Hand-over after visiting a university robotics group that runs trials in shopping centres.

They want an indoor guide robot. By day it answers questions on a touchscreen and leads visitors to a shop. After closing it drives along the shelves and reads the goods' radio tags. They build it for their own experiments, ten a year.

What they need:
- Footprint within 620 x 700 mm, and able to turn round in a 900 mm aisle. No taller than 1.05 m by day.
- At most 50 kg with everything fitted; two people lift it.
- 5 km/h on polished tile, ramps of 1 in 8, door sills of 15 mm.
- Four hours on a charge at 120 W average. Their chargers suit 25.6 V packs.
- The visitor who walks behind it must be able to read the screen. A 50 N push at the screen must not tip it.
- A touch of more than 50 N anywhere round the base stops it. The emergency stop works without software.
- Drinks get spilled on it, and floors are wet-mopped.

What they supply:
- a 13 inch touchscreen, 330 x 230 mm
- a 3D laser scanner, 103 mm across and 72 high, which must see at least 270 degrees round
- a small planar scanner, to look ahead below knee height
- a depth camera, 165 x 40 x 30 mm, facing forward
- two tag antennas, 365 mm square, 20 thick, 1.2 kg each. They face left and right, centred 1.0 to 1.4 m up, and tilt outward by hand to at least 15 degrees. They are needed at night only.

Cost aim: 18,000 euros of parts per robot, and 20,000 euros once for all tooling.

The group has an assembly lab and a general workshop. Around it are the usual suppliers: machining, sheet metal, welding, castings, extrusions, plastics moulding and forming, composites, rubber, printing in plastic and metal, coatings, circuit boards.

# The design

Positions are in mm from the robot's centre on the floor: x to its left, y to the rear, z up.

**1. Loads from the brief**
- I budget 45 kg with the tag kit and 41 kg without, but size the drive for the full 50 kg. A 1 in 8 ramp then pulls 50 × 9.81 × 0.124 = 61 N. Rolling adds about 10 N.
- Four hours at 120 W is 480 Wh.
- The 50 N push acts at screen height, about 900 mm.

**2. Turning in the aisle, and crossing sills**
- Two driven wheels turn the robot on the spot. With the driven wheels at the front, at y = -170, and two wheels behind, the tail would swing 477 mm from the axle: a 954 mm circle, too wide. With the axle at y = -45 the tail swings 352 mm, a 704 mm circle. That layout needs wheels ahead and behind, six in all.
- On a rigid frame, front casters on a 15 mm sill would lift the driven wheels 15 × 229/354 = 9.7 mm off the floor. So each driven wheel shares a pivoting link with its front caster. Their contacts are 125 mm apart, so the sill tilts the link 6.8 degrees; it has 8.
- The rear wheels are double omni wheels. A caster there would sweep 63 mm, and the bumper's inside is only about 55 mm away.

**3. Drive**
- Each 100 W motor gives 0.25 N m at 3,200 rpm. Through 15:1 at 80% that is 3 N m and 213 rpm, or 6 km/h on a 150 mm tyre. The ramp asks 71 N × 0.075 / 2 = 2.7 N m.
- Motor, brake and encoder are 105 mm long. Set across the robot they would leave 22 mm for a gearhead, so right-angle gearheads turn the motors to the rear, side by side.
- The gearhead's shaft carries hardly any wheel load. A steel axle runs in two 6002 bearings, centred at x = 173 and 190, and the tyre's middle at 187.5 falls between them.
- The brakes hold 2 × 0.32 × 15 / 0.075 = 128 N, twice the ramp's pull.

**4. Standing firm while someone leans on it**
- With free links the body nods forward about their pivots, at y = -103. By day I estimate that the body on them weighs 32 kg, centred at y = 8. The push acts 825 mm above the pivots, so 32 × 9.81 × 111/825 = 42 N is enough.
- A sprung solenoid bolt therefore locks each link, standing and driving, and is drawn only to cross sills, ramp ends and other edges. With the bolts shot the robot leans on its front casters, at y = -170. With the whole robot's centre at y = -2, the limit rises to 41 × 9.81 × 168/900 = 75 N.
- At night, without ballast and with packs 1 kg lighter, about 45 N at the antennas' top edges would tip the robot. A steel plate of 132 x 268 x 18 mm, 5 kg, therefore hangs under the chassis, above the motors. That gives 45 × 45/39 = 52 N.

**5. A base that feels, and can be lifted**
- Tape switches would feel a touch but give no grip for lifting. A hollow plastic skirt on four rubber mounts does both. The mounts give about 4 × 0.4 × 177/25 = 11 N/mm, and four switches trip after 2 mm.
- Six pairs of steel jaws stand 4 mm above and below its rim. They are there for a foot on it, and for the robot's weight when it is lifted by it. Lifted on two pairs, 50 kg bends each upper jaw at 245 × 49/51 = 235 MPa across its screw holes, of 355. A jaw yields at about 370 N on its tip, so an adult's full weight could bend one: they need 6 mm steel instead of 4.

**6. Frame and shells**
- A load-bearing shell loses, because the rear opening cuts the cone from foot to top. A 6 mm aluminium chassis, four 20 mm profile posts and 3 mm decks carry everything.
- Injection moulds for shells this size would use up the tooling budget. The white shells are vacuum-formed ABS, 3 mm thick, and the skirt is rotationally moulded HDPE; both need only simple tools.

**7. Sight lines**
- The planar scanner looks through a slot between z = 236 and 261. The depth camera sits behind a front window at z = 520.
- The 3D scanner can't stand on top, where the screen is. It stands in a smoked band under the head. The rear grille hides about 25 degrees, four pillars 3.6 each and three leads about 6 together, which leaves some 315.

**8. Screen for the follower, mast for the night**
- The head's top leans 13 degrees toward the rear, where the visitor walks.
- A fixed mast would break the day height. The mast bolts to a steel service panel with four screws, and two coaxial plugs connect it. Its 4 mm steel shelf sees about 190 MPa when 50 N pushes the antennas' top edge.

**9. Power, wiring and water**
- Two 12.8 V, 25 Ah packs in series hold 640 Wh.
- The stop button has two contacts. One drops the drive relays; the other drops the drivers' torque-off inputs and sets brakes and locks. These have a relay each, so that the locks can stay shot on the move.
- Most leads pass the decks in nylon bushes, with slack at the links and under the head.
- A gutter behind the hatch drains outside, and a cover roofs most of the power board. A strip stays open for the pack leads and cooling air, so the board is lacquered, and its plugs there, for packs and charger, are sealed.

**Making, at ten a year**
- Decks and brackets: laser-cut 5052 aluminium, bent where needed. Holes that must line up are drilled after bending.
- Chassis: laser-cut 6061. The dowel holes that aim both wheels are reamed in one jig; one of each pair becomes a slot, to take up scatter.
- Links, shoes and rear legs: laser-cut 6061 plate, then machined.
- Hubs and bearing housings: turned 6061. Axles and pivot pins: turned C45.
- Skirt jaws, service panel, mast shelf: S355 sheet, powder-coated.
- Ballast: S355 plate, cut, drilled and counterbored, powder-coated.
- Shells: formed over raised tools, so every wall tapers; openings are routed or drilled.
- Window surround, grille, gutter, board cover and bonded feet: sintered PA12, no tooling.

**Assembly and service**
1. Build each link with motor, axle, wheel and caster.
2. Screw the ballast under the chassis, and put drivers, converters, battery tray, three bumper switches and the upper jaws on it. Fit clevises, rear wheels, locks, buffers and rubber mounts under it; raise the posts and hang the links.
3. Add the power board, main deck with lower ring, computer, packs, board cover, and computer deck with service panel.
4. Lower the cone, then add band deck, pane, grille and head.
5. Fit hatch, skirt, lower jaws, planar scanner with the front switch, and mast.

The hatch frees packs, fuses, boards and computer. Four screws release the head. The skirt drops after its lower jaws and four thumb screws.

**Check**
- Footprint: met, 553 x 630 mm. Turning: met, 704 mm by day, and 795 mm with the antennas tilted fully out. Day height: met, 949 mm at the microphone.
- Mass: 45 kg budgeted; a piece-by-piece estimate is nearer 48 kg, only 2 under the limit. To be weighed. Lifting by two: not shown until the skirt's 3 mm wall is worked out.
- Speed: met, 6 km/h. Ramp: met on torque, 2.7 of 3 N m; the tyres need a friction of about 0.3, to be tested on wet tile.
- Sills: missed from a standstill, else to be tested. The rear wheels ask about 195 N, 35 of it through the ballast and the heavier packs. That is more than the tyres grip, so the robot needs a run-up. May wedges of 8 × 15 = 120 mm be laid there? It may also nod over a ramp's crest if it goes too fast, so trials must set a speed limit there.
- Four hours: 640/120 = 5.3 h on nominal capacity. That leaves a quarter of it for the low-voltage cut-off and ageing, to be tested; packs of 20 Ah would give only 4.3 h. Posts, converters and power board leave no room for a case above 77 x 181 x 167 mm. Twenty round cells of 5 Ah, 32 mm across and 65 long, take 64 x 160 x 130 mm of it; a supplier must still confirm such packs.
- 50 N at the screen: met on a level floor, standing and at steady speed, about 75 N; not shown under braking, whose force of up to 2 × 6 / 0.075 = 160 N, at the motors' peak torque, also tips it forward, so a braking limit must be worked out; to be tested nose down on a ramp; missed where the locks are drawn, about 42 N. That is at sills, ramp ends and any other edge above 1.5 mm, the bolts' play, as the driven wheels would lift there. Such edges are marked in the robot's map. The computer draws the locks half a metre ahead of them, and lets them shoot once the rear wheels are across. Whether the front buffers catch 50 N there must be worked out.
- Touch stop: about 31 N at the worst diagonal, to be tested. At full stroke the skirt pushes with about 200 N, so near people the computer holds the robot to 0.2 m/s. That is 0.7 km/h, too slow to lead visitors through a crowd: will the group accept it? If not, the skirt needs a longer, softer stroke.
- Emergency stop and spills: to be tested. Wet mopping: not shown; the motors hang 45 mm above the floor, and their supplier must confirm that they are sealed against splashes.
- Scanner's view: met, about 315 degrees. It is blind straight astern, so the robot reverses at 0.2 m/s at most.
- Antennas: met, centred at about 1.2 m, tilting 0 to 20 degrees. About 52 N at their top edges tips the robot on the level, to be tested. Where the locks are drawn, about 34 N makes it nod; this stays open with the sum on the front buffers.
- Packs: met, 25.6 V. Planar scanner and depth camera: met, both look forward, the scanner about 250 mm up. Screen: it leans toward the follower; reading it on the move is to be tested.
- Cost: not costed; parts and tooling must be priced against 18,000 and 20,000 euros. Formed shells, the moulded skirt, printed fittings and stock profile serve it.

The model below has no proven catch for a push where the locks are drawn, and no wedges. I hold its release for the sums on the front buffers, braking and the skirt's wall, the thicker jaws, the prices, the suppliers' word on packs and motors, and the answers on wedges and guiding speed. Trials of the first robot must set the crest speed before it leads visitors.

design.py (build123d, millimetres) builds the pieces and their assembly, and ends with product, the parts list, where each made piece names the folder of its shop programs. Its other words: bodies: what moves as one, the first standing still; joins: how the copies of a body hold; joints: a tree, each at 0 in the pose drawn; holds_by: the pair that keeps a setting, or hand, or load; stops: copies that meet at the end of a range; couples: gears, screws, belts and cables; rolls: how it runs on the floor; cables: drawn only; order: each copy with the way it comes from, and how far; show: about six seconds of the product at work; along: threaded on before the wire is fixed; yearly: how many are made in a year; spec: the ratings, loads, sizes and flows of such a product; drives: what moves each axis; unit: two parts of one bought reducer or screw. Part 1 of 4:

FILE: design.py
"""Guide and stock-taking robot, with its tag-reading mast. The front is -y, its left +x."""

import math
from functools import cache, partial

from build123d import *


# ---- Skin. An oval is (half width, half length, fullness, y of its middle).
WIDTH, DEPTH = 553, 630
BASE_Y, FULL = -8, 2.1
WALL = 3  # formed ABS and moulded HDPE
BOND, PLAY = 0.2, 0.8  # a glue line, and the play round a formed, printed or laser-cut edge
SKIRT_TOP, SKIRT_WIDEST, SKIRT_BOTTOM = 150, 88, 48
SKIRT_SHOULDER, SKIRT_HEEL = 27, 18  # how far the outline draws in at the top and at the bottom
SKIRT_INSIDE, SKIRT_INSIDE_LOW, SKIRT_LEDGE_Z = (46, 56), 26, 118  # its inner wall, at the sides and at the ends, steps out at a ledge
RING_Z, SHELF_Z, RING_EDGE = 155, 236, 9
RING_FOOT, RING_TOP = (249, 286), (229, 260)
PLINTH, PLINTH_FRONT, PLINTH_DRAFT, PLINTH_EDGE = (208, 238), (157, 3.2), 2, 6  # the back wall of the scanner slot
RING_OPENING, RING_OPENING_Y, RING_OPENING_R = (320, 290), 5, 50
RING_SCREWS = [(s * x, y) for s in (1, -1) for x, y in ((182, -50), (178, 45), (95, 178))]
CONE_Z, BAND_Z, HEAD_Z = 264, 625, 787
CONE_ROWS = [(250, 225, 260, FULL, BASE_Y), (345, 209, 236, FULL, -6), (435, 194, 212, 2.08, -4), (525, 181, 189, 2.04, -2), (580, 175, 178, 2.02, -1), (640, 171, 171, 2, 0)]
HATCH_HALF, HATCH_TOP, SEAM = 127, 506, 2
BUTTON_NOTCH, LATCH_X, LATCH_NOTCH, LATCH_NOTCH_DEPTH, CORNER_NOTCH = 26, 75, 20, 9, 7
WINDOW_Z, WINDOW_Y, WINDOW, WINDOW_BROW, WINDOW_CHIN, WINDOW_RIM = 520, -158, (200, 48), 4, 19, 2
SONAR_Z, SONAR_ANGLES, SONAR_OVAL, SONAR_PITCH, SONAR_D, SONAR_HOLE = 312, (-90, -49, -131, 42, 138), (62, 28), 26, 16, 20
BAND_R, BAND_RING_H, BAND_RING_BORE = 172.5, 15, 300
BAND_SCREW_ANGLES, BAND_PILOT, GRILLE_PEG = (60, 120, 240, 300), 2.3, (5, 158)
PANE_R, PANE_T, GROOVE_W, GROOVE_DEPTH = 168, 2, 2.6, 4
GRILLE_HALF, GRILLE_CORNER, LOUVRE, LOUVRE_PITCH, LOUVRES = 36, 10, (42, 5), 9, 14
HEAD_SCREW_Z, PILLAR_SEAT = 781, 10.4  # four screws through the upper ring hold the head to the pillars
HEAD_TILT, HEAD_TOP_Z, HEAD_OVAL, HEAD_FLANGE = 13, 895, (210, 201, 3.2), 6
BEZEL_T, BEZEL_RIM, BEZEL_EDGE, BEZEL_SPIGOT = 8, 5, 4, 14
SCREEN, SCREEN_Y, SCREEN_R = (290, 210), -13, 4  # the bezel's opening
SCREEN_FLANGE, SCREEN_BODY, SCREEN_BOLTS, SCREEN_VESA = (330, 230, 2), (296, 206, 14), (316, 190), (100, 100)  # open frame, VESA 100
GASKET_W, GASKET_T, GASKET_SEAT, BEZEL_INSERT = 6, 3, 2, (4, 4, 5.5)  # the insert: diameter, length and depth of its hole
MICROPHONE_Y, MICROPHONE_D, MICROPHONE_H = -160, 12, 18
SPEAKER_Y, SPEAKER_ROWS, SPEAKER_HOLES, SPEAKER_PITCH, SPEAKER_HOLE = 126, (-11, -6, 6, 11), 31, 5, 3

# ---- Mast kit
MAST_Y, MAST, MAST_FOOT, MAST_TOP = 245, 30, 612, 1108
SHELF_T, SHELF_HALF, SHELF_BACK, SHELF_FLANGE = 4, 82, 275, (88, 43)
SHELF_SCREWS = [(x, z) for x in (-32, 32) for z in (577, 592)]
ANTENNA, ANTENNA_T, ANTENNA_Y, ANTENNA_Z = 365, 20, 120, 1020
TILT_X, TILT_Z, TILT_REACH, TILT_RANGE = 38, 1042, 20, 20
TILTS = {1: 6.5, -1: 2}  # as set by hand, left and right
CLAMP_R, CLAMP_ANGLE = 26, 14  # the clamp stud, above and inboard of the pivot
YOKE_T, YOKE_BEND, YOKE_LENGTH, YOKE_HALF, YOKE_Z, YOKE_TOP = 5, 7.5, 120, 52, 1015, 1082
YOKE_SCREWS = (1046, 1070)
EAR, EAR_LOW, EAR_HIGH, ANTENNA_BOLTS = 38, -11, 38, (50, 32)
TILT_SLEEVE, TILT_HOLE = (6.2, 12, 7), 12.4  # each pivot screw clamps one to the ear, and it turns in the cheek

# ---- Running gear
WHEEL_D, WHEEL_W, RIM_D, TYRE_BORE, TRACK = 150, 35, 130, 127, 375  # the tyre is stretched over the rim
AXLE_Y, AXLE_Z, RATIO = -45, WHEEL_D / 2, 15
PIVOT_Y, PIVOT_Z = -103, AXLE_Z  # the drive wheels bear nearly half of the weight, on the level, on a ramp and under full braking
BOGIE_RANGE = (-8, 1)  # the nose rises over sills and ramps; the other way a buffer sets the body on the drive wheel, so that it stands on the full track
LINK_X, LINK_T, LINK_TOP, LINK_BELLY, LINK_BOSS, LINK_PAD = 135, 15, 114, 59, 36, (13, 120)  # the pad under the rear buffer: its reach ahead of the axle, its top
LINK_NOSE, NOSE_H, NOSE_CHIN, NOSE_TAP, NOSE_RELIEF = -203, 24, -152, 12, 3  # its underside clears the swivelling caster as far back as its chin
# A sprung bolt under each link's beak locks the bogie, except to cross sills and other edges, so that the robot leans on its front casters.
LOCK_Y, LOCK_Z, LOCK_BOLT, LOCK_STROKE, LOCK_GAP, LOCK_PLAY, BEAK_END = 5, 103, 10, 10, 2, 1.5, 14  # the gap beside the link, and the play under its beak
LOCK_CASE, LOCK_FLANGE, LOCK_BOLTS = (55, 30), (50, 3), (40, 36)
PILOT_D, GEAR_PCD, GEAR_D, GEAR_SHAFT, GEAR_SHAFT_L = 40, 52, 60, 14, 35  # face of a 60 mm right-angle planetary gearhead (WPLE60 pattern), with four M5
GEAR_L, GEAR_ADAPTER = 95, 56  # two stages: from its face to the motor's axis, and from its own axis to the motor's face
MOTOR_L, BRAKE_L, ENCODER_L = 55, 30, 20  # the two motors lie side by side, and point to the rear
GEAR_KEY, WHEEL_KEY = (5, 25), (5, 12)  # DIN 6885 keys: width, length
KEY_DEPTH, KEY_RISE = 3, 2.3  # their keyways in the shaft and in the hub
BEARING = (15, 32, 9)  # 6002-2RS
BEARING_SEAT, BEARING_GAP, CIRCLIP = 26, 8, (33.7, 1.3)  # DIN 472 groove for a 32 bore
HOUSING_L, HOUSING_D, HOUSING_FLANGE, HOUSING_SPIGOT, HOUSING_THROAT = 55.5, 40, (64, 10), 4, 28
SOCKET_D, SOCKET_L, SOCKET_DEPTH, SOCKET_GAP, AXLE_SHOULDER = 24, 35, 31, 5, 19
SOCKET_RELIEF, SOCKET_LAND = (20, 3), 1  # the groove in which the keyway's slotting tool runs out; the land keeps its own tool off the socket's floor
RIM_BORE, WEB_T, BOSS_D, HUB_L, WHEEL_SPACER, WHEEL_HOLES = 120, 5.5, 32, 16, 5, (6, 80, 24)
CLEVIS, CLEVIS_SLOT, CLEVIS_ROOF, CLEVIS_SCREWS = (45, 30, 70), 17.6, 10, 32
DOWEL, DOWEL_Y, DOWEL_SEAT, DOWEL_FIT = (5, 14), 10, 8, 0.02  # two ISO 2338 pins set each wheel's direction: pressed into the clevis, and sliding in the chassis
DOWEL_SLOT = (6, 5.04)  # the second pin of each pair stands in a slot that points at the first, and takes up the scatter of their distance
PIN_D, PIN_HEAD, BUSH, CLIP = 12, (16, 3), (14, 9, 20, 1), (9, 1.15)  # DIN 6799 groove
BUSH_PRESS, JOURNAL_PRESS, SEAT_PLAY, RELIEF = 0.04, 0.01, 0.02, (14.4, 1.5)  # bush as sold; journal ground m5; bearing seat H7; run-out for grinding
BUFFER, BUFFER_ARM, NOSE_PAD = (25, 10), 35, 27  # the link's sloped pad meets the front buffer face to face, and ends so far ahead of the pivot
CASTER_D, CASTER_W, CASTER_H, CASTER_TRAIL, CASTER_PLATE, CASTER_BOLTS = 75, 25, 100, 24, (60, 2.5), 42
FRONT_CASTER = (90, -194)  # as far out as it can swivel inside the skirt
SHOE_T, SHOE_HEEL, SHOE_SCREWS = 10, -161, (-195, -182, -169)
OMNI_AT, OMNI_D, OMNI_W, OMNI_SLEEVE = (120, 184), 80, 36, (8.2, 12, 38)  # the rear wheels need no room to swivel, so they stand in the skirt's corners
LEG_T, LEG_TOP, LEG_BOSS, LEG_SCREWS, LEG_TAP = 10, (118, 162), 12, (127, 153), 12

# ---- Frame
CHASSIS_Z, CHASSIS_T, CHASSIS, WHEEL_NOTCH = 131, 6, (211, 240), (165, 56)
FLOOR_Z = CHASSIS_Z + CHASSIS_T
BALLAST, BALLAST_Y, BALLAST_BOLTS, BALLAST_SINK = (132, 268, 18), 32, (100, 200), 7.5  # the motors stay 5 under it when a link meets its rear buffer
DECK_T, COMPUTER_Z, COMPUTER_DECK, UPPER_DECK_R = 3, 470, (170, -140), 168
COMPUTER_TRAY, COMPUTER_TRAY_BOLTS = (150, 104), (134, 80)
HAND_HOLE, HAND_HOLE_Y = (128, 118), 50  # over the packs' handles, and up to the back of the service panel
WELL_HALF, WELL_FRONT, WELL_BACK, WELL_R = 81, -63, 196, 6  # the main deck's opening for the packs, and behind them for the power board
COVER_Y, COVER_RIM, COVER_T, COVER_LIP, COVER_EAR = (104, 146), 9, 4, (3, 10), (98, 141, 3)  # over the power board: its arms' ends and its front edge; its ears: place, thickness
POST, POST_X, POST_Y, POST_TAP = 20, 100, 90, 16
SLOTS = {POST: (6, 2, 12, 3, 6, 4.2), MAST: (8, 2.5, 16.5, 5, 9, 6.8)}  # 20 and 30 series profiles: mouth, lip, room, shoulder, depth, core
ANGLE, ANGLE_T, ANGLE_HOLE = 25, 5, 16
PILLAR_D, PILLAR_R = 10, 158
HANGER_T, HANGER_ANGLES, HANGER_PITCH, HANGER_REACH, RIVET_NUT = 3, (35, -39, 219, 145), 20, 40, (6, 10)
MOUNT, MOUNT_INSET = (15, 25), 77  # four give about 10 N a mm sideways, so the bumper trips at 25 N
# One switch faces straight back, one straight ahead and one to each side, so that a touch on the side holds neither the front one nor the rear one.
# They slide in slots, and are set from below against the fitted skirt.
BUMPER_ANGLES, BUMPER_GAP, BUMPER_REACH, BUMPER_SETTING, BUMPER_CASE = (90, 10, 170, 270), 1, 37, 8, (30, 10)
# Pairs of jaws stand off the skirt's rim by more than the moulding warps. They take a foot that treads on it, and the robot's weight when it is lifted by it.
JAW_PLACES, JAW_GAP, JAW_T, JAW_W, JAW_PITCH = ((84, 20), (84, 160), (94, 78), (94, 102), (94, 258), (94, 282)), 4, 4, 30, 16  # each place: inset, angle
JAW_HEEL, JAW_WEB, JAW_TIP, JAW_SLOPE = -12, 15, 49, 70  # outward from its screws; the slope of its step
BUSH_HOLE = 30
EDGE_BREAK = 0.3  # on both sides of the two decks' rims, which a hand can reach
CHASSIS_WAYS = [(s * 135, 100) for s in (1, -1)]
MAIN_WAYS = [(s * x, y) for s in (1, -1) for x, y in ((125, -118), (128, 122))]
COMPUTER_WAYS = [(s * 135, y) for s in (1, -1) for y in (-22, 22)]
BAND_WAYS = [(-55, 105), (55, 105)]
STRIP_T, STRIP_R = 2, 2  # sheet and bend radius of the small brackets
RISER, FOOT = (112, 30, 35), 20  # span, width, height; length of a foot
STAND_T, STAND_H, STAND_WEB, STAND_FOOT, STAND_BOLTS = 3, 60, 32, 62, (30, 50)  # the scanner's stand hangs under the chassis, and drops out with it
STRAP_Y, STRAP_W, STRAP_PAD = -43, 30, (10, 7)  # its foam pad: free and fitted thickness
SCREEN_STRAP_W, SCREEN_STRAP_T, SCREEN_STRAP_SPAN = 20, 2.5, 160

# ---- Service panel and hatch fittings
PANEL_Y, PANEL_HALF, PANEL_T, WING, WING_ANGLE, PANEL_FLANGE = 160, 50, 3, 83, 35, (80, 28)
PANEL_SCREWS = [(x, 142) for x in (-26, 26)]
WING_SCREW_S, WING_SCREWS, BRASS_AT = 73, (536, 568, 600), (18, 604)  # along the wing, and heights
SWITCH_AT, JACK_AT, RELEASE_AT, SWITCH_BUSH, JACK_BUSH = (42, 585), (22, 545), (50, 545), 12, 16  # on the right wing
COAX_X, COAX_Z, BUTTON_Y, BUTTON_D, LATCH_Y, LATCH_T = 22, 555, 192, 40, 164, 4
COAX_BUSH, COAX_PITCH, COAX_HOLE = 6.35, 25.4 / 36, 6.6  # SMA bulkhead socket (IEC 61169-15): its 1/4-36 UNS thread, and its hole with room for the coat
LINTEL_SCREWS = [(x, 498) for x in (-36, 36)]
LINTEL_HALF, LINTEL_INSET, LINTEL_T, LINTEL_LIP, LINTEL_Z, LINTEL_END = 112, 9, 3, 470, 481, 492  # heights of its lip, its shelf and its end walls
PEG, FRONT_PEGS, HATCH_PEGS = 6, [(x, -250) for x in (-40, 40)], [(x, 234) for x in (-40, 40)]
LEDGE_PEG = (136, 178)
LEDGE_FRONT, LEDGE_REAR = (143, 186, 11.5), (120, 206, 10.5)  # the ledge's long edges are cut square to the cone, so that they leave no feather: x and y at the foot, lean

# ---- Bought units: (size, place, pitch of their fixing holes)
PACK, PACK_Y = (77, 181, 167), 30
PACK_HANDLE = (25, 110, 22, 2)  # width, length, height, thickness
TRAY_SCREWS, TRAY_WALL, TRAY_SIDE = [(s * 86, y) for s in (1, -1) for y in (-45, 62)], 15, (-30, 47)  # low walls, so that a tilted pack can't jam
DRIVER = ((62, 90, 32), [(s * 125, 20) for s in (1, -1)], (0, 70))
CONVERTER = ((74, 50, 28), [(s * 45, -110) for s in (-1, 1)], (56, 0))
FUSE_BLOCK = ((50, 86, 28), [(-140, 0)], (0, 66))
COMPUTER = ((116, 112, 51), [(0, -135)], (75, 75))  # VESA 75
READER = ((100, 70, 28), [(0, -50)], (80, 0))
WIRELESS = ((40, 70, 20), [(85, -35)], (0, 50))
HUB = ((60, 100, 24), [(0, 10)], (0, 80))
# their sockets on top: place, and size if it is a row
DRIVER_PORTS = {"supply": (0, 36, 30, 10), "inputs": (0, 22, 30, 8), "bus": (0, -38, 30, 8)}
CONVERTER_PORTS = {"out": (0, -16, 64, 9), "in": (0, 16, 64, 9)}
FUSE_PORTS = {"in": (12, -32), "laser scanner": (-12, -32), "computer": (12, -12), "reader": (-12, -12), "3D scanner": (-12, 8), "head": (12, 8), "fan": (0, 30)}
COMPUTER_PORTS = {"supply": (-42, -30), "scanner": (48, -44), "board": (36, -30), "camera": (18, -44), "reader": (0, -30), "wireless": (-18, -44),
                  "3D scanner": (18, 28), "head": (-6, 28)}
READER_PORTS, WIRELESS_PORTS = {"left": (22, 25), "right": (-22, 25), "supply": (-42, -23), "data": (40, -23)}, {"data": (0, -10)}
HUB_PORTS = {"screen": (-12, -25), "microphone": (15, -40), "speaker": (0, 35)}
SCANNER_Y, SCANNER_HEAD, SCANNER_BASE, SCANNER_BOLTS = -234, (43, 31), (50, 38), (40, 40)  # four M3
TRIPOD, TRIPOD_L, LIDAR_PINS, LIDAR_PIN = 6.35, 7.94, (88.9, 0), (4, 6)  # 1/4-20 UNC under camera and 3D scanner; the scanner has two pin holes as well
CAMERA_Y, CAMERA = -124, (165, 40, 30)
FAN, FAN_T, FAN_BOLTS, FAN_Y, GUARD_T = 60, 15, 50, 158, 1.6
BOARD_T, STANDOFF_L, POWER_STANDOFF_L, STANDOFF_D = 1.6, 8, 25, {3: 4.2, 4: 7.1}
POWER_BOARD, POWER_AT, SENSOR_BOARD, SENSOR_AT = (200, 84), (0, 170), (110, 60), (140, 0)  # the sensor board lies along y
POWER_HOLES, SENSOR_HOLES = [(x, y) for x in (-66, 0, 66) for y in (-37, 21)], [(x, y) for x in (-50, 50) for y in (-25, 25)]
POWER_PLUGS = {"packs": (33, -29), "switch": (0, -6), "left drive": (64, -12), "right drive": (-64, -12), "charge": (-72, -25), "converters": (-30, 14),
               "left inputs": (92, 10), "right inputs": (-92, 10), "left brake": (92, -8), "right brake": (-92, -8), "front bumper": (-42, 35),
               "rear bumper": (30, 35), "stop": (-60, 35), "release": (-78, 35), "sense": (61.25, 35), "left lock": (92, -20), "right lock": (-92, -20)}
SENSOR_PLUGS = {"sonar 1": (0, -23), "sonar 2": (20, -23), "sonar 3": (-20, -23), "sonar 4": (40, -14), "sonar 5": (-40, -14),
                "left drive": (40, 10), "right drive": (-40, 10), "supply": (26, 23), "sense": (-26.75, 23), "usb": (26, 0), "side bumpers": (-40, -2)}

CLEAR, CLOSE, COUNTERSINK, SUNK = {3: 3.4, 4: 4.5, 5: 5.5, 6: 6.6, 8: 9}, {5: 5.2}, {3: 7}, 0.14
CLINCH = {4: (5.4, 7.9, 2), 5: (6.4, 8.7, 2), 6: (8.7, 11, 4)}  # hole, body, height
SIDES = (1, -1)
X, Y, Z = Vector(1, 0, 0), Vector(0, 1, 0), Vector(0, 0, 1)
ON_Z = (Align.CENTER, Align.CENTER, Align.MIN)
CUT = Mode.SUBTRACT

# ---- Sizes that follow from the above
MAIN_Z, BAND_DECK_Z = CONE_Z - DECK_T, BAND_Z - DECK_T
GEAR_X, HOUSING_X = LINK_X - LINK_T / 2, LINK_X + LINK_T / 2
MOTOR_X, LOCK_X = GEAR_X - GEAR_L, GEAR_X - LOCK_GAP
AXLE_START = GEAR_X + SOCKET_GAP
BEARING_X = (HOUSING_X + BEARING_SEAT, HOUSING_X + BEARING_SEAT + BEARING[2] + BEARING_GAP)
HUB_X = BEARING_X[1] + BEARING[2] + WHEEL_SPACER
AXLE_L = HUB_X + HUB_L - 0.5 - AXLE_START
GEAR_KEY_X, WHEEL_KEY_X = GEAR_X + 20, HUB_X + 7.5
BOARD_Z, POWER_Z, HANGER_Z, COMPUTER_SEAT = MAIN_Z + STANDOFF_L, CHASSIS_Z + POWER_STANDOFF_L, CHASSIS_Z - MOUNT[1] - HANGER_T, COMPUTER_Z - DECK_T
SCREEN_BACK = -BEZEL_T - SCREEN_FLANGE[2] - SCREEN_BODY[2]
PACK_X, PACK_TOP = PACK[0] / 2, FLOOR_Z + STRIP_T + PACK[2]
BAND_MID = (BAND_Z + HEAD_Z - PLAY) / 2
YOKE_Y = MAST_Y - MAST / 2 - YOKE_LENGTH / 2
EARS, EARS_Y = YOKE_LENGTH - 2 * YOKE_T - PLAY, YOKE_Y - PLAY / 2  # the front ear lies on its cheek
HEAD = Plane((0, 0, HEAD_TOP_Z), X, Y * math.sin(math.radians(HEAD_TILT)) + Z * math.cos(math.radians(HEAD_TILT)))
REAR = Plane((0, 0, 0), -X, Y)  # seen from behind; its y is the height


def polar(r, degrees):
    return r * math.cos(math.radians(degrees)), r * math.sin(math.radians(degrees))


def grid(pitch, at=(0, 0)):
    """The corners of a hole pattern; two holes if one pitch is 0."""
    return sorted({(at[0] + i * pitch[0] / 2, at[1] + j * pitch[1] / 2) for i in SIDES for j in SIDES})


def fixings(unit):
    return [p for at in unit[1] for p in grid(unit[2], at)]


def oval_point(a, b, n, y, degrees):
    c, s = polar(1, degrees)
    r = (abs(c / a) ** n + abs(s / b) ** n) ** (-1 / n)
    return Vector(r * c, y + r * s)


def loop(points):
    """A smooth closed curve."""
    way = ((points[1] - points[-1]) * 8 - points[2] + points[-2]) / 12
    return Wire([Edge.make_spline([*points, points[0]], [way, way], parameters=list(range(len(points) + 1)), scale=False)])


ROUND = range(90, 450, 10)


def oval(a, b, n=FULL, y=BASE_Y):
    return Face(loop([oval_point(a, b, n, y, t) for t in ROUND]))


def skirt_place(inset, degrees):
    """A point so far inside the skirt's outline, with its y pointing outward."""
    p, q, r = (oval_point(WIDTH / 2, DEPTH / 2, FULL, BASE_Y, degrees + k) for k in (0, -0.1, 0.1))
    return Plane(p, (q - r).normalized(), Z).location * Pos(0, -inset)


def skirt_inside(degrees):
    """The rim is narrower at the sides, where the drive wheels stand."""
    sides, ends = SKIRT_INSIDE
    return sides + (ends - sides) * math.sin(math.radians(degrees)) ** 4


def flat(place):
    return place.position.X, place.position.Y


POSTS = grid((2 * POST_X, 2 * POST_Y))
DECK_SCREWS = grid((2 * (POST_X + POST / 2 + ANGLE_HOLE), 2 * POST_Y))
COMPUTER_TRAY_SCREWS = grid(COMPUTER_TRAY_BOLTS, COMPUTER[1][0])
PILLAR_ANGLES = range(45, 360, 90)
PILLARS, BAND_SCREWS = [polar(PILLAR_R, t) for t in PILLAR_ANGLES], [polar(PILLAR_R, t) for t in BAND_SCREW_ANGLES]
HANGERS = [skirt_place(MOUNT_INSET, t) for t in HANGER_ANGLES]
HANGER_HOLES = grid((HANGER_PITCH, 0), (0, HANGER_REACH))
MOUNTS, SKIRT_SCREWS = [flat(place) for place in HANGERS], [flat(place * Pos(*at)) for place in HANGERS for at in HANGER_HOLES]
BUMPERS = [skirt_place(skirt_inside(t) + BUMPER_GAP + BUMPER_REACH, t) for t in BUMPER_ANGLES]
BUMPER_BOLTS = grid((20, 0))
JAWS, JAW_HOLES = [skirt_place(*place) for place in JAW_PLACES], grid((JAW_PITCH, 0))
JAW_SCREWS = [flat(place * Pos(*at)) for place in JAWS for at in JAW_HOLES]
STAND_SCREWS = grid((STAND_BOLTS[0], 0), (0, SCANNER_Y + STAND_BOLTS[1]))
POWER_PLACE, SENSOR_PLACE = Pos(*POWER_AT, POWER_Z), Pos(*SENSOR_AT, BOARD_Z) * Rot(0, 0, -90)
POWER_SCREWS, SENSOR_SCREWS = [flat(POWER_PLACE * Pos(*at)) for at in POWER_HOLES], [flat(SENSOR_PLACE * Pos(*at)) for at in SENSOR_HOLES]
CLEVIS_BOLTS = [p for s in SIDES for p in grid((CLEVIS_SCREWS, 0), (s * LINK_X, PIVOT_Y))]
BUFFERS = [(s * LINK_X, y) for s in SIDES for y in (PIVOT_Y - BUFFER_ARM, AXLE_Y)]
CASTER_HOLES = grid((CASTER_BOLTS, CASTER_BOLTS))
DOWEL_HOLES = [(s * CLEVIS_SCREWS / 2, s * DOWEL_Y) for s in SIDES]
DOWELS = [(s * LINK_X + x, PIVOT_Y + y) for s in SIDES for x, y in DOWEL_HOLES]
ROUND_DOWELS, SLOTTED_DOWELS, DOWEL_LINE = DOWELS[::2], DOWELS[1::2], math.degrees(math.atan2(DOWEL_Y, CLEVIS_SCREWS / 2))
LEGS = [s * (OMNI_AT[0] + k * (OMNI_SLEEVE[2] + LEG_T) / 2) for s in SIDES for k in SIDES]
LEG_BOLTS = [(x, y) for x in LEGS for y in LEG_SCREWS]
LOCK_HOLES = grid(LOCK_BOLTS, (0, -LOCK_GAP - LOCK_CASE[0] / 2))  # across the bolt, and along it from its tip
LOCK_SCREWS = [(s * (LOCK_X + along), LOCK_Y + across) for s in SIDES for across, along in LOCK_HOLES]
COVER_SCREWS = grid((2 * COVER_EAR[0], 0), (0, COVER_EAR[1]))
BALLAST_SCREWS = grid(BALLAST_BOLTS, (0, BALLAST_Y))
GEAR_BOLTS = [polar(GEAR_PCD / 2, 45 + 90 * k) for k in range(4)]
STRAP = (2 * (WELL_HALF + 1), STRAP_W, PACK_TOP + STRAP_PAD[1] + STRIP_T - CONE_Z)
SCREEN_STRAP_X, SCREEN_STRAP_Y = SCREEN_VESA[0] / 2, HEAD.from_local_coords((0, SCREEN_Y, SCREEN_BACK)).Y
SCREEN_STRAP_FEET = [(s * SCREEN_STRAP_X, SCREEN_STRAP_Y + k * (SCREEN_STRAP_SPAN / 2 + 12)) for s in SIDES for k in SIDES]
SCREEN_HOLES = grid(SCREEN_BOLTS) + grid((SCREEN_BOLTS[0], 0))
BEZEL_SCREWS = [(x, SCREEN_Y + y) for x, y in SCREEN_HOLES]
SPEAKER_GRID = [((k - (SPEAKER_HOLES - 1) / 2) * SPEAKER_PITCH, SPEAKER_Y + y) for y in SPEAKER_ROWS for k in range(SPEAKER_HOLES)]


def hat_feet(size, at=(0, 0)):
    return grid((size[0] + FOOT + 2, 0), at)


def radial(r, degrees, z):
    """A place on a circle about the z axis, z pointing away from it."""
    return Plane((*polar(r, degrees), z), Z, (*polar(1, degrees), 0))


def wing(side, s=0, z=0):
    """A place on the outer face of the service panel's wing, z pointing out of it."""
    c, n = polar(1, WING_ANGLE)
    return Plane((side * (PANEL_HALF + s * c), PANEL_Y - s * n, z), Z, (side * n, c, 0))


# ---- Features that many pieces share

def holes(points, d, plane=Plane.XY, depth=None):
    """Round holes along the plane's z: right through, or from the plane down to a depth."""
    with BuildSketch(plane) as sketch:
        with Locations(*points):
            Circle(d / 2)
    extrude(sketch.sketch, amount=depth or 400, dir=-plane.z_dir, both=not depth, mode=CUT)


def blind(points, d, depth, pilot, plane=Plane.XY):
    """Holes of diameter d on top of a deeper pilot hole that ends in the drill's point."""
    r, deep = pilot[0] / 2, pilot[1]
    with BuildSketch(Plane.XZ) as half:
        Polygon((0, 0), (0, -deep - 0.6 * r), (r, -deep), (r, -depth), (d / 2, -depth), (d / 2, 0), align=None)
    hole = Solid.revolve(half.sketch.face(), 360, Axis.Z)
    add([plane * Pos(*p) * hole for p in points], mode=CUT)


def tapped(points, d, depth, plane=Plane.XY):
    blind(points, d, depth, ({4: 3.3, 5: 4.2, 6: 5}[d], depth + 4), plane)


def turned(*outline, mode=Mode.ADD):
    """A body of revolution about z from its (radius, z) outline."""
    with BuildSketch(Plane.XZ) as half:
        Polygon(*outline, align=None)
    revolve(half.sketch, Axis.Z, mode=mode)


def block(x, y, z, mode=Mode.ADD):
    """A box between the given limits."""
    with Locations((min(x), min(y), min(z))):
        Box(*(abs(b - a) for a, b in (x, y, z)), align=Align.MIN, mode=mode)


def round_bar(d, z0, z1, at=(0, 0), plane=Plane.XY, mode=Mode.ADD):
    with Locations(plane * Pos(*at, min(z0, z1))):
        Cylinder(d / 2, abs(z1 - z0), align=ON_Z, mode=mode)


def bent(points, t, r, plane):
    """The section of a bent strip: the points run along one face, and the metal lies to their left."""
    points = [Vector(p) for p in points]
    ways = [(b - a).normalized() for a, b in zip(points, points[1:])]
    lefts = [Z.cross(w) for w in ways]
    far = [p + (a + b) * (t / (1 + a.dot(b))) for p, a, b in zip(points, lefts[:1] + lefts, lefts + lefts[-1:])]
    with BuildSketch(plane) as edge:
        Polygon(*points, *far[::-1], align=None)
        for p, q, a, b in zip(points[1:], far[1:], ways, ways[1:]):
            for corner, radius in zip((p, q), (r + t, r) if a.cross(b).Z > 0 else (r, r + t)):
                fillet(edge.vertices().sort_by_distance(corner)[0], radius)
    return edge.sketch


def hat(size, foot_hole):
    span, width, height = size
    x, top = span / 2 - STRIP_T, height - STRIP_T
    with BuildPart() as p:
        extrude(bent([(-span / 2 - FOOT, 0), (-x, 0), (-x, top), (x, top), (x, 0), (span / 2 + FOOT, 0)], STRIP_T, STRIP_R, Plane.XZ), amount=width / 2, both=True)
        holes(hat_feet(size), foot_hole)
    return p.part


def sleeve(bore, d, length, edge=0):
    with BuildPart() as p:
        round_bar(d, 0, length)
        holes([(0, 0)], bore)
        if edge:
            chamfer(p.edges().filter_by(GeomType.CIRCLE), edge)
    return p.part


# ---- Skin

def skirt_section(inside, wall):
    """The skirt's section: x runs inward from its outline, y is the height."""
    with BuildSketch() as section:
        with BuildLine():
            heel, shoulder = (SKIRT_HEEL, SKIRT_BOTTOM), (SKIRT_SHOULDER, SKIRT_TOP)
            Bezier(heel, (8, SKIRT_BOTTOM), (0, SKIRT_BOTTOM + 16), (0, SKIRT_WIDEST))
            Bezier((0, SKIRT_WIDEST), (0, SKIRT_TOP - 28), (12, SKIRT_TOP), shoulder)
            FilletPolyline(shoulder, (inside, SKIRT_TOP), (inside, SKIRT_LEDGE_Z), (SKIRT_INSIDE_LOW, SKIRT_LEDGE_Z),
                           (SKIRT_INSIDE_LOW - 1, SKIRT_BOTTOM), heel, radius=6)
        make_face()
        if wall:
            offset(amount=-wall)
    return section.face()


def skirt_body(wall=0):
    sections = [(skirt_place(0, t) * Rot(0, 0, -90) * Rot(90, 0, 0) * skirt_section(skirt_inside(t), wall)).outer_wire() for t in ROUND]
    return Solid.make_loft(sections + sections[:1])


def make_skirt():
    with BuildPart() as p:
        add(skirt_body())
        add(skirt_body(WALL), mode=CUT)
        for at in SKIRT_SCREWS:
            round_bar(RIVET_NUT[0], SKIRT_LEDGE_Z - 1, SKIRT_LEDGE_Z + WALL + 2, at, mode=CUT)  # for the hangers' rivet nuts
    return p.part


def plinth_oval(inset):
    a, b = (v - inset for v in PLINTH)
    return Face(loop([oval_point(a, b, FULL, BASE_Y, t) if t % 360 <= 180 else oval_point(a, PLINTH_FRONT[0] - inset, PLINTH_FRONT[1], BASE_Y, t) for t in ROUND]))


def tier(section, z0, z1, r):
    """A tapering step whose top edge is rounded; section(z, inset) gives its outline."""
    with BuildPart() as p:
        loft([Pos(0, 0, z) * section(z, 0) for z in (z0, z1 - r)])
        loft([Pos(0, 0, z1 - r + up) * section(z1 - r + up, r - out) for out, up in (polar(r, degrees) for degrees in (0, 22, 45, 68, 90))])
    return p.part


def ring_body(wall=0, below=0):
    """The lower ring as a solid, so far under its outer face."""
    step = lambda z, inset: oval(*[a + (b - a) * (z - RING_Z) / (SHELF_Z - RING_Z) - wall - inset for a, b in zip(RING_FOOT, RING_TOP)])
    plinth = lambda z, inset: plinth_oval(wall + inset + PLINTH_DRAFT * (z - SHELF_Z) / (MAIN_Z - SHELF_Z))
    with BuildPart() as p:
        add(tier(step, RING_Z - below, SHELF_Z - wall, RING_EDGE - wall))
        add(tier(plinth, SHELF_Z - 2 * WALL, MAIN_Z - wall, PLINTH_EDGE - wall))
    return p.part


def well(grow=0):
    with BuildSketch() as s:
        with Locations((0, (WELL_FRONT + WELL_BACK) / 2)):
            RectangleRounded(2 * (WELL_HALF + grow), WELL_BACK - WELL_FRONT + 2 * grow, WELL_R + grow)
    return s.sketch


def ring_opening():
    with BuildSketch() as s:
        with Locations((0, RING_OPENING_Y)):
            RectangleRounded(*RING_OPENING, RING_OPENING_R)
        add(well(PLAY))
        fillet(s.vertices().filter_by(lambda v: abs(v.Y - RING_OPENING_Y - RING_OPENING[1] / 2) < 0.1 and abs(v.X) < WELL_HALF + 2), WELL_R)
    return s.sketch


def make_lower_ring():
    with BuildPart() as p:
        add(ring_body())
        add(ring_body(WALL, 5), mode=CUT)
        extrude(ring_opening(), amount=CONE_Z, mode=CUT)
        holes([(0, SCANNER_Y)], SCANNER_HEAD[0] + 3)
        holes(RING_SCREWS, CLEAR[4])
    return p.part


@cache
def cone_body(inset=0):
    """The cone as a solid, so far under its outer face."""
    return Solid.make_loft([Pos(0, 0, z) * oval(a - inset, b - inset, n, y).outer_wire() for z, a, b, n, y in CONE_ROWS])


def cone_skin(outer, inner, x, y, z):
    """The part of a layer of the cone that lies in a box."""
    with BuildPart() as p:
        block(x, y, z)
        add(cone_body(outer), mode=Mode.INTERSECT)
        add(cone_body(inner), mode=CUT)
    return p.part


@cache
def sonar_plane(degrees):
    """Tangent to the cone, with x level."""
    point, normal = cone_body().faces().sort_by(SortBy.AREA)[-1].find_intersection_points(Axis((0, BASE_Y, SONAR_Z), (*polar(1, degrees), 0)))[-1]
    return Plane(point, Z.cross(normal), normal)


def window_outline(grow=0, brow=WINDOW_BROW, chin=WINDOW_CHIN):
    """Seen from the front: two round ends, joined by arcs that bulge by brow and chin."""
    x, r = (WINDOW[0] - WINDOW[1]) / 2, WINDOW[1] / 2 + grow
    up, down = (2 * math.degrees(math.atan(bulge / x)) for bulge in (brow, chin))
    top, low = Vector(x, 0) + polar(r, 90 - up), Vector(x, 0) + polar(r, down - 90)
    with BuildSketch() as s:
        with BuildLine():
            for k in SIDES:
                ThreePointArc((k * top.X, top.Y), (k * (x + r), 0), (k * low.X, low.Y))
            ThreePointArc(top, (0, r + brow), (-top.X, top.Y))
            ThreePointArc(low, (0, -r - chin), (-low.X, low.Y))
        make_face()
    return s.face()


def window_plane(y):
    return Plane((0, y, WINDOW_Z), X, -Y)


def make_cone():
    with BuildPart() as p:
        add(cone_skin(0, WALL, (-300, 300), (-300, 300), (CONE_Z + BOND, BAND_Z - PLAY)))
        block((-HATCH_HALF - SEAM, HATCH_HALF + SEAM), (0, 300), (0, HEAD_Z), CUT)
        extrude(window_plane(0) * window_outline(WINDOW_RIM), amount=300, dir=-Y, mode=CUT)
        for angle in SONAR_ANGLES:
            holes(grid((SONAR_PITCH, 0)), SONAR_HOLE, sonar_plane(angle).offset(2), 10)
    return p.part


def make_hatch():
    with BuildPart() as p:
        add(cone_skin(0, WALL, (-HATCH_HALF, HATCH_HALF), (0, 300), (CONE_Z + BOND, HATCH_TOP)))
        holes([(0, HATCH_TOP)], 2 * BUTTON_NOTCH, REAR)
        holes([(s * LATCH_X, HATCH_TOP + LATCH_NOTCH - LATCH_NOTCH_DEPTH) for s in SIDES], 2 * LATCH_NOTCH, REAR)
        for s in SIDES:
            block((s * (HATCH_HALF - CORNER_NOTCH), s * 200), (0, 300), (HATCH_TOP - CORNER_NOTCH, BAND_Z), CUT)
    return p.part


def make_window_surround():
    back = WINDOW_Y + 7
    with BuildPart() as flange:  # bonded behind the cone
        extrude(window_plane(back) * window_outline(WINDOW_RIM + 7), amount=60, dir=-Y)
        add(cone_body(WALL + BOND), mode=Mode.INTERSECT)
        add(cone_body(2 * WALL + 1), mode=CUT)
    with BuildPart() as p:
        loft([window_plane(back) * window_outline(WINDOW_RIM - 2 * BOND, 2, 2), window_plane(back - 26) * window_outline(WINDOW_RIM - 2 * BOND),
              window_plane(back - 60) * window_outline(WINDOW_RIM - 2 * BOND)], ruled=True)
        add(cone_body(), mode=Mode.INTERSECT)
        add(flange.part)
        loft([window_plane(WINDOW_Y) * window_outline(0.5, 0.5, 0.5), window_plane(WINDOW_Y - 46) * window_outline(0.5)], mode=CUT)
        for y, size, depth in ((WINDOW_Y + PANE_T, [v + PLAY for v in WINDOW], 4), (back + 1, [v - 10 for v in WINDOW], 10)):
            with BuildSketch(window_plane(y)):
                SlotOverall(*size)
            extrude(amount=depth, mode=CUT)
    return p.part


def make_window_pane():
    with BuildPart() as p:
        with BuildSketch():
            SlotOverall(*WINDOW)
        extrude(amount=PANE_T)
    return p.part


def make_sonar_bezel():
    curve, lift, t = 195, 0.5, 2  # it follows the cone
    with BuildPart() as p:
        with BuildSketch(Plane.XY.offset(-5)):
            SlotOverall(*SONAR_OVAL)
        extrude(amount=10)
        round_bar(2 * (curve + t), -20, 20, (0, lift - curve), Plane.XZ, Mode.INTERSECT)
        round_bar(2 * curve, -20, 20, (0, lift - curve), Plane.XZ, CUT)
        for at in grid((SONAR_PITCH, 0)):
            round_bar(SONAR_HOLE - PLAY, -8, 0.8, at)
        holes(grid((SONAR_PITCH, 0)), SONAR_D + 0.5)
    return p.part


def make_ledge(side=1):
    """Bonded behind the cone's rear edge: the hatch lies on it, and its lug is screwed to the service panel."""
    edge, lug = HATCH_HALF + SEAM, (HATCH_TOP + 22, BAND_DECK_Z - 4)
    with BuildPart() as strip:  # above the hatch it ends at the cone's edge, where the lug runs into it at full thickness
        add(cone_skin(WALL + BOND, 2 * WALL + 1, (edge - 20, edge + 24), (0, 300), (CONE_Z, lug[1])))
        for (x, y, lean), keep in ((LEDGE_FRONT, Keep.TOP), (LEDGE_REAR, Keep.BOTTOM)):
            split(bisect_by=Plane((x, y, CONE_Z), X + Y, (Y - X).normalized() + Z * math.tan(math.radians(lean))), keep=keep)
        block((0, edge), (0, 300), (HATCH_TOP + 8, BAND_Z), CUT)
    with BuildPart() as p:
        with Locations(wing(1, 0, lug[0])):
            block((0, lug[1] - lug[0]), (WING + 8, WING + 18), (0, 30))
        block((0, edge), (0, 300), (HATCH_TOP, BAND_Z), CUT)  # the web stays behind the cone
        with Locations(wing(1, 0, lug[0])):
            block((0, lug[1] - lug[0]), (WING_SCREW_S - 7, WING + 18), (0, 3))
        block((edge + 1, LEDGE_FRONT[0]), (LEDGE_PEG[1] - 6, 230), (CONE_Z, CONE_Z + 8))
        add(cone_body(WALL + 1), mode=Mode.INTERSECT)
        add(strip.part)
        round_bar(PEG, MAIN_Z + 0.2, CONE_Z, LEDGE_PEG)
        for z in WING_SCREWS:
            holes([(0, 0)], CLEAR[4] + PLAY, wing(1, WING_SCREW_S, z).offset(4), 5)
        if side < 0:
            mirror(about=Plane.YZ, mode=Mode.REPLACE)
    return p.part


def make_left_ledge():
    return make_ledge(1)


def make_right_ledge():
    return make_ledge(-1)


def shell_foot(pegs):
    """A bonded angle whose pegs drop into the main deck."""
    x, y = abs(pegs[0][0]) + 10, pegs[0][1]
    way = math.copysign(1, y)
    with BuildPart() as p:
        block((-x, x), (y - 6 * way, 300 * way), (CONE_Z, CONE_Z + 4))
        add(cone_body(WALL + 1), mode=Mode.INTERSECT)
        add(cone_skin(WALL + BOND, 2 * WALL + 1, (-x, x), (0, 300 * way), (CONE_Z, CONE_Z + 22)))
        for at in pegs:
            round_bar(PEG, MAIN_Z + 0.2, CONE_Z, at)
    return p.part


def make_cone_foot():
    return shell_foot(FRONT_PEGS)


def make_hatch_tongue():
    return shell_foot(HATCH_PEGS)


def cone_band(outer, inner, half, arm, low, sill, top):
    """A layer of the cone's rear in the shape of a U."""
    with BuildPart() as p:
        add(cone_skin(outer, inner, (-half, half), (0, 300), (low, top)))
        block((arm - half, half - arm), (0, 300), (sill, HATCH_TOP), CUT)
    return p.part


SEAL_TOP = HATCH_TOP - BUTTON_NOTCH - 2  # just under the button's notch, through which the lintel drains to the outside


def make_hatch_rail():
    """Carries the hatch's two lugs, and presses the lintel's seal."""
    half, high = LINTEL_HALF + 3, HATCH_TOP - LATCH_NOTCH_DEPTH - 2
    with BuildPart() as p:
        for s in SIDES:
            block((s * (LATCH_X - 8), s * (LATCH_X + 8)), (LATCH_Y, 200), (high - 6, high))
        add(cone_body(WALL + 1), mode=Mode.INTERSECT)
        add(cone_band(WALL + BOND, LINTEL_INSET - GASKET_SEAT, half, half - LATCH_X + 10, LINTEL_LIP - 6, SEAL_TOP + 1, high))
        for s in SIDES:
            block((s * (LATCH_X - 7), s * (LATCH_X + 7)), (LATCH_Y, LATCH_Y + LATCH_T), (high - 1, HATCH_TOP + 7))
        holes(grid((2 * LATCH_X, 0), (0, HATCH_TOP)), CLEAR[4], REAR)
    return p.part


def panel_outline():
    end = wing(1, WING).origin
    return [(end.X, end.Y), (PANEL_HALF, PANEL_Y), (-PANEL_HALF, PANEL_Y), (-end.X, end.Y)]


def make_lintel():
    """Carries the stop button (22 mm panel hole) and the hatch's two screws. With its lip and end walls it is a gutter behind the hatch."""
    low, inside = LINTEL_Z, LINTEL_HALF - GASKET_W - 2
    with BuildPart() as under:
        block((-150, 150), (90, 210), (LINTEL_LIP - 1, low))
        add(cone_body(LINTEL_INSET + LINTEL_T), mode=Mode.INTERSECT)
    with BuildPart() as p:
        block((-LINTEL_HALF, LINTEL_HALF), (100, 200), (LINTEL_LIP, LINTEL_END))
        block((-inside, inside), (100, 200), (low + LINTEL_T, LINTEL_END), CUT)
        add(cone_body(LINTEL_INSET), mode=Mode.INTERSECT)
        add(under.part, mode=CUT)
        round_bar(48, PANEL_Y, BUTTON_Y - 7, (0, HATCH_TOP), REAR)
        round_bar(BUTTON_D + 2, PANEL_Y, BUTTON_Y, (0, HATCH_TOP), REAR)
        for s in SIDES:
            block((s * (LATCH_X - 7), s * (LATCH_X + 7)), (120, LATCH_Y), (low, HATCH_TOP + 7))
        for x, z in LINTEL_SCREWS:
            block((x - 6, x + 6), (PANEL_Y, PANEL_Y + 12), (low, z + 6))
        with BuildSketch():
            Polygon(*panel_outline(), (-130, 0), (130, 0), align=None)
        extrude(amount=BAND_Z, mode=CUT)
        round_bar(36, PANEL_Y, BUTTON_Y - 4, (0, HATCH_TOP), REAR, CUT)
        holes([(0, HATCH_TOP)], 22.3, REAR)
        holes(grid((2 * LATCH_X, 0), (0, HATCH_TOP)), 5, REAR.offset(LATCH_Y), 9)
        holes(LINTEL_SCREWS, 5, Plane.XZ.offset(-PANEL_Y), 9)
    return p.part


def make_hatch_seal():
    return cone_band(LINTEL_INSET - GASKET_T, LINTEL_INSET, LINTEL_HALF - 1, GASKET_W, SEAL_TOP - GASKET_W, SEAL_TOP, LINTEL_END - 1)


def grooved_ring():
    with BuildPart() as p:
        round_bar(2 * BAND_R, 0, BAND_RING_H)
        chamfer(p.edges().group_by(Axis.Z)[-1], 1)
        holes([(0, 0)], BAND_RING_BORE)
        with BuildSketch(Plane.XY.offset(BAND_RING_H)):
            Circle(PANE_R + GROOVE_W / 2)
            Circle(PANE_R - GROOVE_W / 2, mode=CUT)
        extrude(amount=-GROOVE_DEPTH, mode=CUT)
        holes(BAND_SCREWS, BAND_PILOT)
    return p.part


def make_band_ring():
    with BuildPart() as p:
        add(grooved_ring())
        holes(PILLARS, PILLAR_D + PLAY)
        holes([(0, GRILLE_PEG[1])], GRILLE_PEG[0] + PLAY)
    return p.part


PILLAR_SEATS = [polar(PILLAR_R - (PILLAR_SEAT - PILLAR_D) / 2, t) for t in PILLAR_ANGLES]  # their outer sides bear on the pillars
HEAD_RING_SCREWS = [radial(BAND_R, t, HEAD_Z - HEAD_SCREW_Z) for t in PILLAR_ANGLES]


def make_head_ring():
    """Built with its groove up."""
    with BuildPart() as p:
        add(grooved_ring())
        holes(PILLAR_SEATS, PILLAR_SEAT)
        with Locations(*HEAD_RING_SCREWS):
            CounterSinkHole(CLEAR[3] / 2, COUNTERSINK[3] / 2, BAND_R - PILLAR_R, 90)
    return p.part


BAND_CLEAR = HEAD_Z - BAND_Z - 2 * BAND_RING_H
PANE_H, GRILLE_H = BAND_CLEAR + 2 * GROOVE_DEPTH - PLAY, BAND_CLEAR - PLAY  # both stand on the lower ring
PANE_GAP = math.degrees(math.asin((GRILLE_HALF + 0.5) / (PANE_R - PANE_T / 2)))


def make_band_pane():
    with BuildPart() as p:
        with BuildSketch(Plane.XZ.rotated((0, 0, 90 + PANE_GAP))):
            with Locations((PANE_R, 0)):
                Rectangle(PANE_T, PANE_H)
        revolve(axis=Axis.Z, revolution_arc=360 - 2 * PANE_GAP)
    return p.part

def make_band_grille():
    with BuildPart() as shroud:  # leads the fan's air to the louvres
        round_bar(FAN, FAN_Y, BAND_R, plane=REAR)
        holes([(0, 0)], FAN - 4, REAR)
        round_bar(2 * (PANE_R - 2), -FAN, FAN, mode=Mode.INTERSECT)
    with BuildPart() as frame:  # lies over the pane's ends, and rounds their corners
        add(sleeve(2 * (PANE_R + GROOVE_W / 2), 2 * (BAND_R - 1), GRILLE_H).moved(Pos(0, 0, -GRILLE_H / 2)))
        block((-GRILLE_HALF - GRILLE_CORNER, GRILLE_HALF + GRILLE_CORNER), (0, 200), (-100, 100), Mode.INTERSECT)
        with BuildSketch(REAR):
            with Locations(*grid((2 * GRILLE_HALF + 51, 0))):
                RectangleRounded(50, GRILLE_H - 2, GRILLE_CORNER)
        extrude(amount=200, mode=CUT)
    with BuildPart() as p:
        for outer, inner, height in ((BAND_R - 1, PANE_R - 3, GRILLE_H), (PANE_R + PANE_T / 2, PANE_R - PANE_T / 2, PANE_H - 1)):
            add(sleeve(2 * inner, 2 * outer, height).moved(Pos(0, 0, -height / 2)))
        block((-GRILLE_HALF, GRILLE_HALF), (0, 200), (-100, 100), Mode.INTERSECT)
        add(frame.part)
        with BuildSketch(REAR):
            with GridLocations(0, LOUVRE_PITCH, 1, LOUVRES):
                SlotOverall(*LOUVRE)
        extrude(amount=200, mode=CUT)
        for at in grid((FAN_BOLTS, FAN_BOLTS)):  # the fan's bosses
            round_bar(7, FAN_Y, PANE_R - 1, at, REAR)
        add(shroud.part)
        holes(grid((FAN_BOLTS, FAN_BOLTS)), BAND_PILOT, Plane.XZ.offset(-FAN_Y), 9)
        block((-6, 6), (GRILLE_PEG[1] - 5, PANE_R - 2), (-GRILLE_H / 2, 4 - GRILLE_H / 2))  # its peg keeps the pane from creeping round
        round_bar(GRILLE_PEG[0], -GRILLE_H / 2 - 5, -GRILLE_H / 2, (0, GRILLE_PEG[1]))
    return p.part


def bowl_point(degrees, t):
    """The head's outer face: t is 0 on the band and 1 under the rim, and it flares as a parabola."""
    a, b, n = HEAD_OVAL
    foot, rim = Vector(*polar(BAND_R - 0.5, degrees), HEAD_Z), HEAD.from_local_coords(oval_point(a - HEAD_FLANGE, b - HEAD_FLANGE, n, 0, degrees) - Z * (BEZEL_RIM + WALL))
    out = foot + (rim - foot) * (0.25 * t + 0.75 * t * t)
    return Vector(out.X, out.Y, foot.Z + (rim.Z - foot.Z) * t)


def bowl_body(wall=0):
    """The head as a solid, so far under its outer face; it runs past the band and the rim."""
    def under(degrees, t):
        p = bowl_point(degrees, t)
        return p - (bowl_point(degrees + 0.1, t) - p).cross(bowl_point(degrees, t + 0.001) - p).normalized() * wall

    skin = Shell.make_loft([loop([under(k, t / 100) for k in ROUND]) for t in range(-10, 116, 25)])
    with BuildPart() as p:
        block((-300, 300), (-300, 300), (HEAD_Z - 3, 1000))
        split(bisect_by=HEAD.offset(1 - BEZEL_RIM), keep=Keep.BOTTOM)
    return min(p.solid().split(skin.face(), keep=Keep.ALL), key=lambda s: s.bounding_box().size.X)


def head_oval(inset=0):
    return oval(HEAD_OVAL[0] - inset, HEAD_OVAL[1] - inset, HEAD_OVAL[2], 0)


def bowl_trim():
    """The flange's edge, seen from above."""
    return Face(loop([Vector(*tuple(HEAD.from_local_coords(oval_point(*HEAD_OVAL, 0, t) - Z * BEZEL_RIM))[:2]) for t in ROUND]))


def make_head_bowl():
    with BuildPart() as p:
        with BuildSketch(HEAD.offset(-BEZEL_RIM)):
            Rectangle(500, 500)
        extrude(amount=-WALL)
        extrude(bowl_trim(), amount=1000, dir=Z, mode=Mode.INTERSECT)
        add(bowl_body().split(HEAD.offset(-BEZEL_RIM - 1), keep=Keep.BOTTOM))
        add(bowl_body(WALL), mode=CUT)
        split(bisect_by=Plane.XY.offset(HEAD_Z + BOND / 2))
    return p.part


def screen_outline(grow=0):
    with BuildSketch() as s:
        with Locations((0, SCREEN_Y)):
            RectangleRounded(SCREEN[0] + 2 * grow, SCREEN[1] + 2 * grow, SCREEN_R + grow)
    return s.sketch


def make_top_bezel():
    with BuildPart() as p:
        extrude(head_oval(), amount=BEZEL_RIM, dir=-Z)
        fillet(p.edges().group_by(Axis.Z)[-1], BEZEL_EDGE)
        extrude(head_oval(BEZEL_SPIGOT), amount=BEZEL_T, dir=-Z)
        extrude(screen_outline(), amount=BEZEL_T, dir=-Z, mode=CUT)
        extrude(Pos(0, 0, -BEZEL_T) * screen_outline(GASKET_W + 1), amount=GASKET_SEAT, dir=Z, mode=CUT)  # for the screen's gasket
        for at in BEZEL_SCREWS:
            round_bar(BEZEL_INSERT[0], -BEZEL_T, BEZEL_INSERT[2] - BEZEL_T, at, mode=CUT)
        holes([(0, MICROPHONE_Y)], MICROPHONE_D + 0.2)
        holes(SPEAKER_GRID, SPEAKER_HOLE)
    return p.part


# ---- Frame

def make_chassis():
    with BuildPart() as p:
        with BuildSketch():
            add(oval(*CHASSIS))
            with Locations(*[(s * (WHEEL_NOTCH[0] + 50), AXLE_Y) for s in SIDES]):
                RectangleRounded(100, 2 * WHEEL_NOTCH[1], 8, mode=CUT)
            with Locations((0, SCANNER_Y)):
                RectangleRounded(SCANNER_BASE[0] + 6, 2 * (STAND_WEB + STAND_T + 1), 3, mode=CUT)
            with Locations(*[place * Pos(*at) for place in BUMPERS[:3] for at in BUMPER_BOLTS]):
                SlotCenterToCenter(BUMPER_SETTING, CLEAR[4], rotation=90, mode=CUT)
            with Locations(*SLOTTED_DOWELS):
                SlotOverall(*DOWEL_SLOT, rotation=DOWEL_LINE, mode=CUT)
        extrude(amount=CHASSIS_T, dir=Z)
        holes(CLEVIS_BOLTS, CLEAR[6])
        holes(ROUND_DOWELS, DOWEL[0] + DOWEL_FIT)
        holes(POSTS + LEG_BOLTS, CLEAR[5])
        holes(BUFFERS + MOUNTS + fixings(DRIVER) + fixings(CONVERTER), CLEAR[4])
        holes(TRAY_SCREWS + STAND_SCREWS + LOCK_SCREWS, 4)
        holes(JAW_SCREWS + BALLAST_SCREWS, 5)
        holes(POWER_SCREWS, STANDOFF_D[3])
        holes(CHASSIS_WAYS, BUSH_HOLE)
    return p.part


def make_ballast():
    """Hangs under the chassis; z = 0 is its underside, in which the screws' heads are sunk."""
    with BuildPart() as p:
        with BuildSketch():
            RectangleRounded(*BALLAST[:2], 6)
        extrude(amount=BALLAST[2])
        holes(grid(BALLAST_BOLTS), CLEAR[5])
        holes(grid(BALLAST_BOLTS), 10, -Plane.XY, BALLAST_SINK)
    return p.part


def make_bumper_plate():
    """Clamped under the scanner stand's foot, it carries the front switch."""
    front, back = BUMPERS[3].position.Y - BUMPER_CASE[0] / 2, SCANNER_Y + STAND_FOOT
    with BuildPart() as p:
        with BuildSketch():
            with Locations((0, (front + back) / 2)):
                RectangleRounded(SCANNER_BASE[0] - 4, back - front, 4)
            with Locations(*[BUMPERS[3] * Pos(*at) for at in BUMPER_BOLTS]):
                SlotCenterToCenter(BUMPER_SETTING, CLEAR[4], rotation=90, mode=CUT)
        extrude(amount=STAND_T)
        holes(STAND_SCREWS, CLEAR[4])
    return p.part


def make_skirt_hanger():
    """From a rubber mount, at its origin, out to the skirt's ledge."""
    x, y = HANGER_PITCH / 2 + 6, HANGER_REACH + 6
    with BuildPart() as p:
        with BuildSketch() as s:
            Polygon((7, -8), (x, y), (-x, y), (-7, -8), align=None)
            fillet(s.vertices(), 5)
        extrude(amount=HANGER_T)
        holes([(0, 0), *HANGER_HOLES], CLEAR[4])
    return p.part


def make_skirt_jaw():
    """Its foot lies on the chassis, and its tip reaches over the skirt's rim; turned over, under it."""
    rise = SKIRT_TOP + JAW_GAP - FLOOR_Z
    knee = JAW_WEB + rise / math.tan(math.radians(JAW_SLOPE))
    with BuildPart() as p:
        extrude(bent([(JAW_HEEL, 0), (JAW_WEB, 0), (knee, rise), (JAW_TIP, rise)], JAW_T, JAW_T, Plane.YZ), amount=JAW_W / 2, both=True)
        fillet(p.edges().filter_by(Axis.Z).group_by(Axis.Y)[-1], 5)
        holes(JAW_HOLES, CLEAR[5])
    return p.part


def post_windows():
    with BuildSketch() as s:
        with Locations(*POSTS):
            RectangleRounded(POST + 1, POST + 1, 1)
    extrude(s.sketch, amount=DECK_T, mode=CUT)
    holes(DECK_SCREWS, CLEAR[5])


def make_main_deck():
    """The cone stands on its rim, and its underside is the roof of the scanner slot. Cooling air comes up through its well."""
    with BuildPart() as p:
        with BuildSketch():
            add(oval(CONE_ROWS[0][1] - 2, CONE_ROWS[0][2] - 3))
            add(well(), mode=CUT)
        extrude(amount=DECK_T, dir=Z)
        post_windows()
        holes(RING_SCREWS + hat_feet(STRAP, (0, STRAP_Y)) + COVER_SCREWS, CLINCH[4][0])
        holes(SENSOR_SCREWS, STANDOFF_D[3])
        holes(COMPUTER_TRAY_SCREWS, STANDOFF_D[4])
        holes(fixings(FUSE_BLOCK), CLEAR[4])
        holes(FRONT_PEGS + [(s * LEDGE_PEG[0], LEDGE_PEG[1]) for s in SIDES], PEG + 0.5)
        holes(HATCH_PEGS, PEG + 1.5)
        holes(MAIN_WAYS, BUSH_HOLE)
    return p.part


def cover_band(outer, inner, front):
    """A strip round the rear of the well, between two distances from its edge."""
    with BuildSketch() as s:
        add(well(outer))
        add(well(inner), mode=CUT)
        with Locations((0, front)):
            Rectangle(400, 400, align=(Align.CENTER, Align.MAX), mode=CUT)
    return s.sketch


def make_board_cover():
    """Roofs the well over the power board. Its lip leads what falls on it past the board's front edge."""
    (arm, front), (lip, high), (x, y, t) = COVER_Y, COVER_LIP, COVER_EAR
    with BuildPart() as p:
        extrude(well(COVER_RIM), amount=COVER_T)
        block((-WELL_HALF - lip, WELL_HALF + lip), (arm, front + lip), (0, high))
        with BuildSketch():
            with Locations((0, y)):
                SlotCenterToCenter(2 * x, 14)
        extrude(amount=t)
        block((-200, 200), (-200, arm), (0, high), CUT)
        block((-WELL_HALF, WELL_HALF), (arm, front), (0, high), CUT)
        extrude(cover_band(GASKET_W + 2, 1, arm), amount=GASKET_SEAT, dir=Z, mode=CUT)
        holes(COVER_SCREWS, CLEAR[4])
    return p.part


def make_cover_gasket():
    with BuildPart() as p:
        extrude(cover_band(GASKET_W + 1.5, 1.5, COVER_Y[0]), amount=GASKET_T, dir=-Z)
    return p.part


def make_computer_deck():
    with BuildPart() as p:
        round_bar(2 * COMPUTER_DECK[0], 0, DECK_T)
        block((-200, 200), (-200, COMPUTER_DECK[1]), (0, DECK_T), CUT)
        post_windows()
        holes(fixings(READER) + fixings(WIRELESS), CLEAR[4])
        holes(hat_feet(RISER, (0, CAMERA_Y)), CLEAR[4])
        holes(PANEL_SCREWS, CLEAR[5])
        holes(COMPUTER_WAYS, BUSH_HOLE)
        with BuildSketch():
            with Locations((0, HAND_HOLE_Y)):
                RectangleRounded(*HAND_HOLE, 12)
        extrude(amount=DECK_T, mode=CUT)
    return p.part
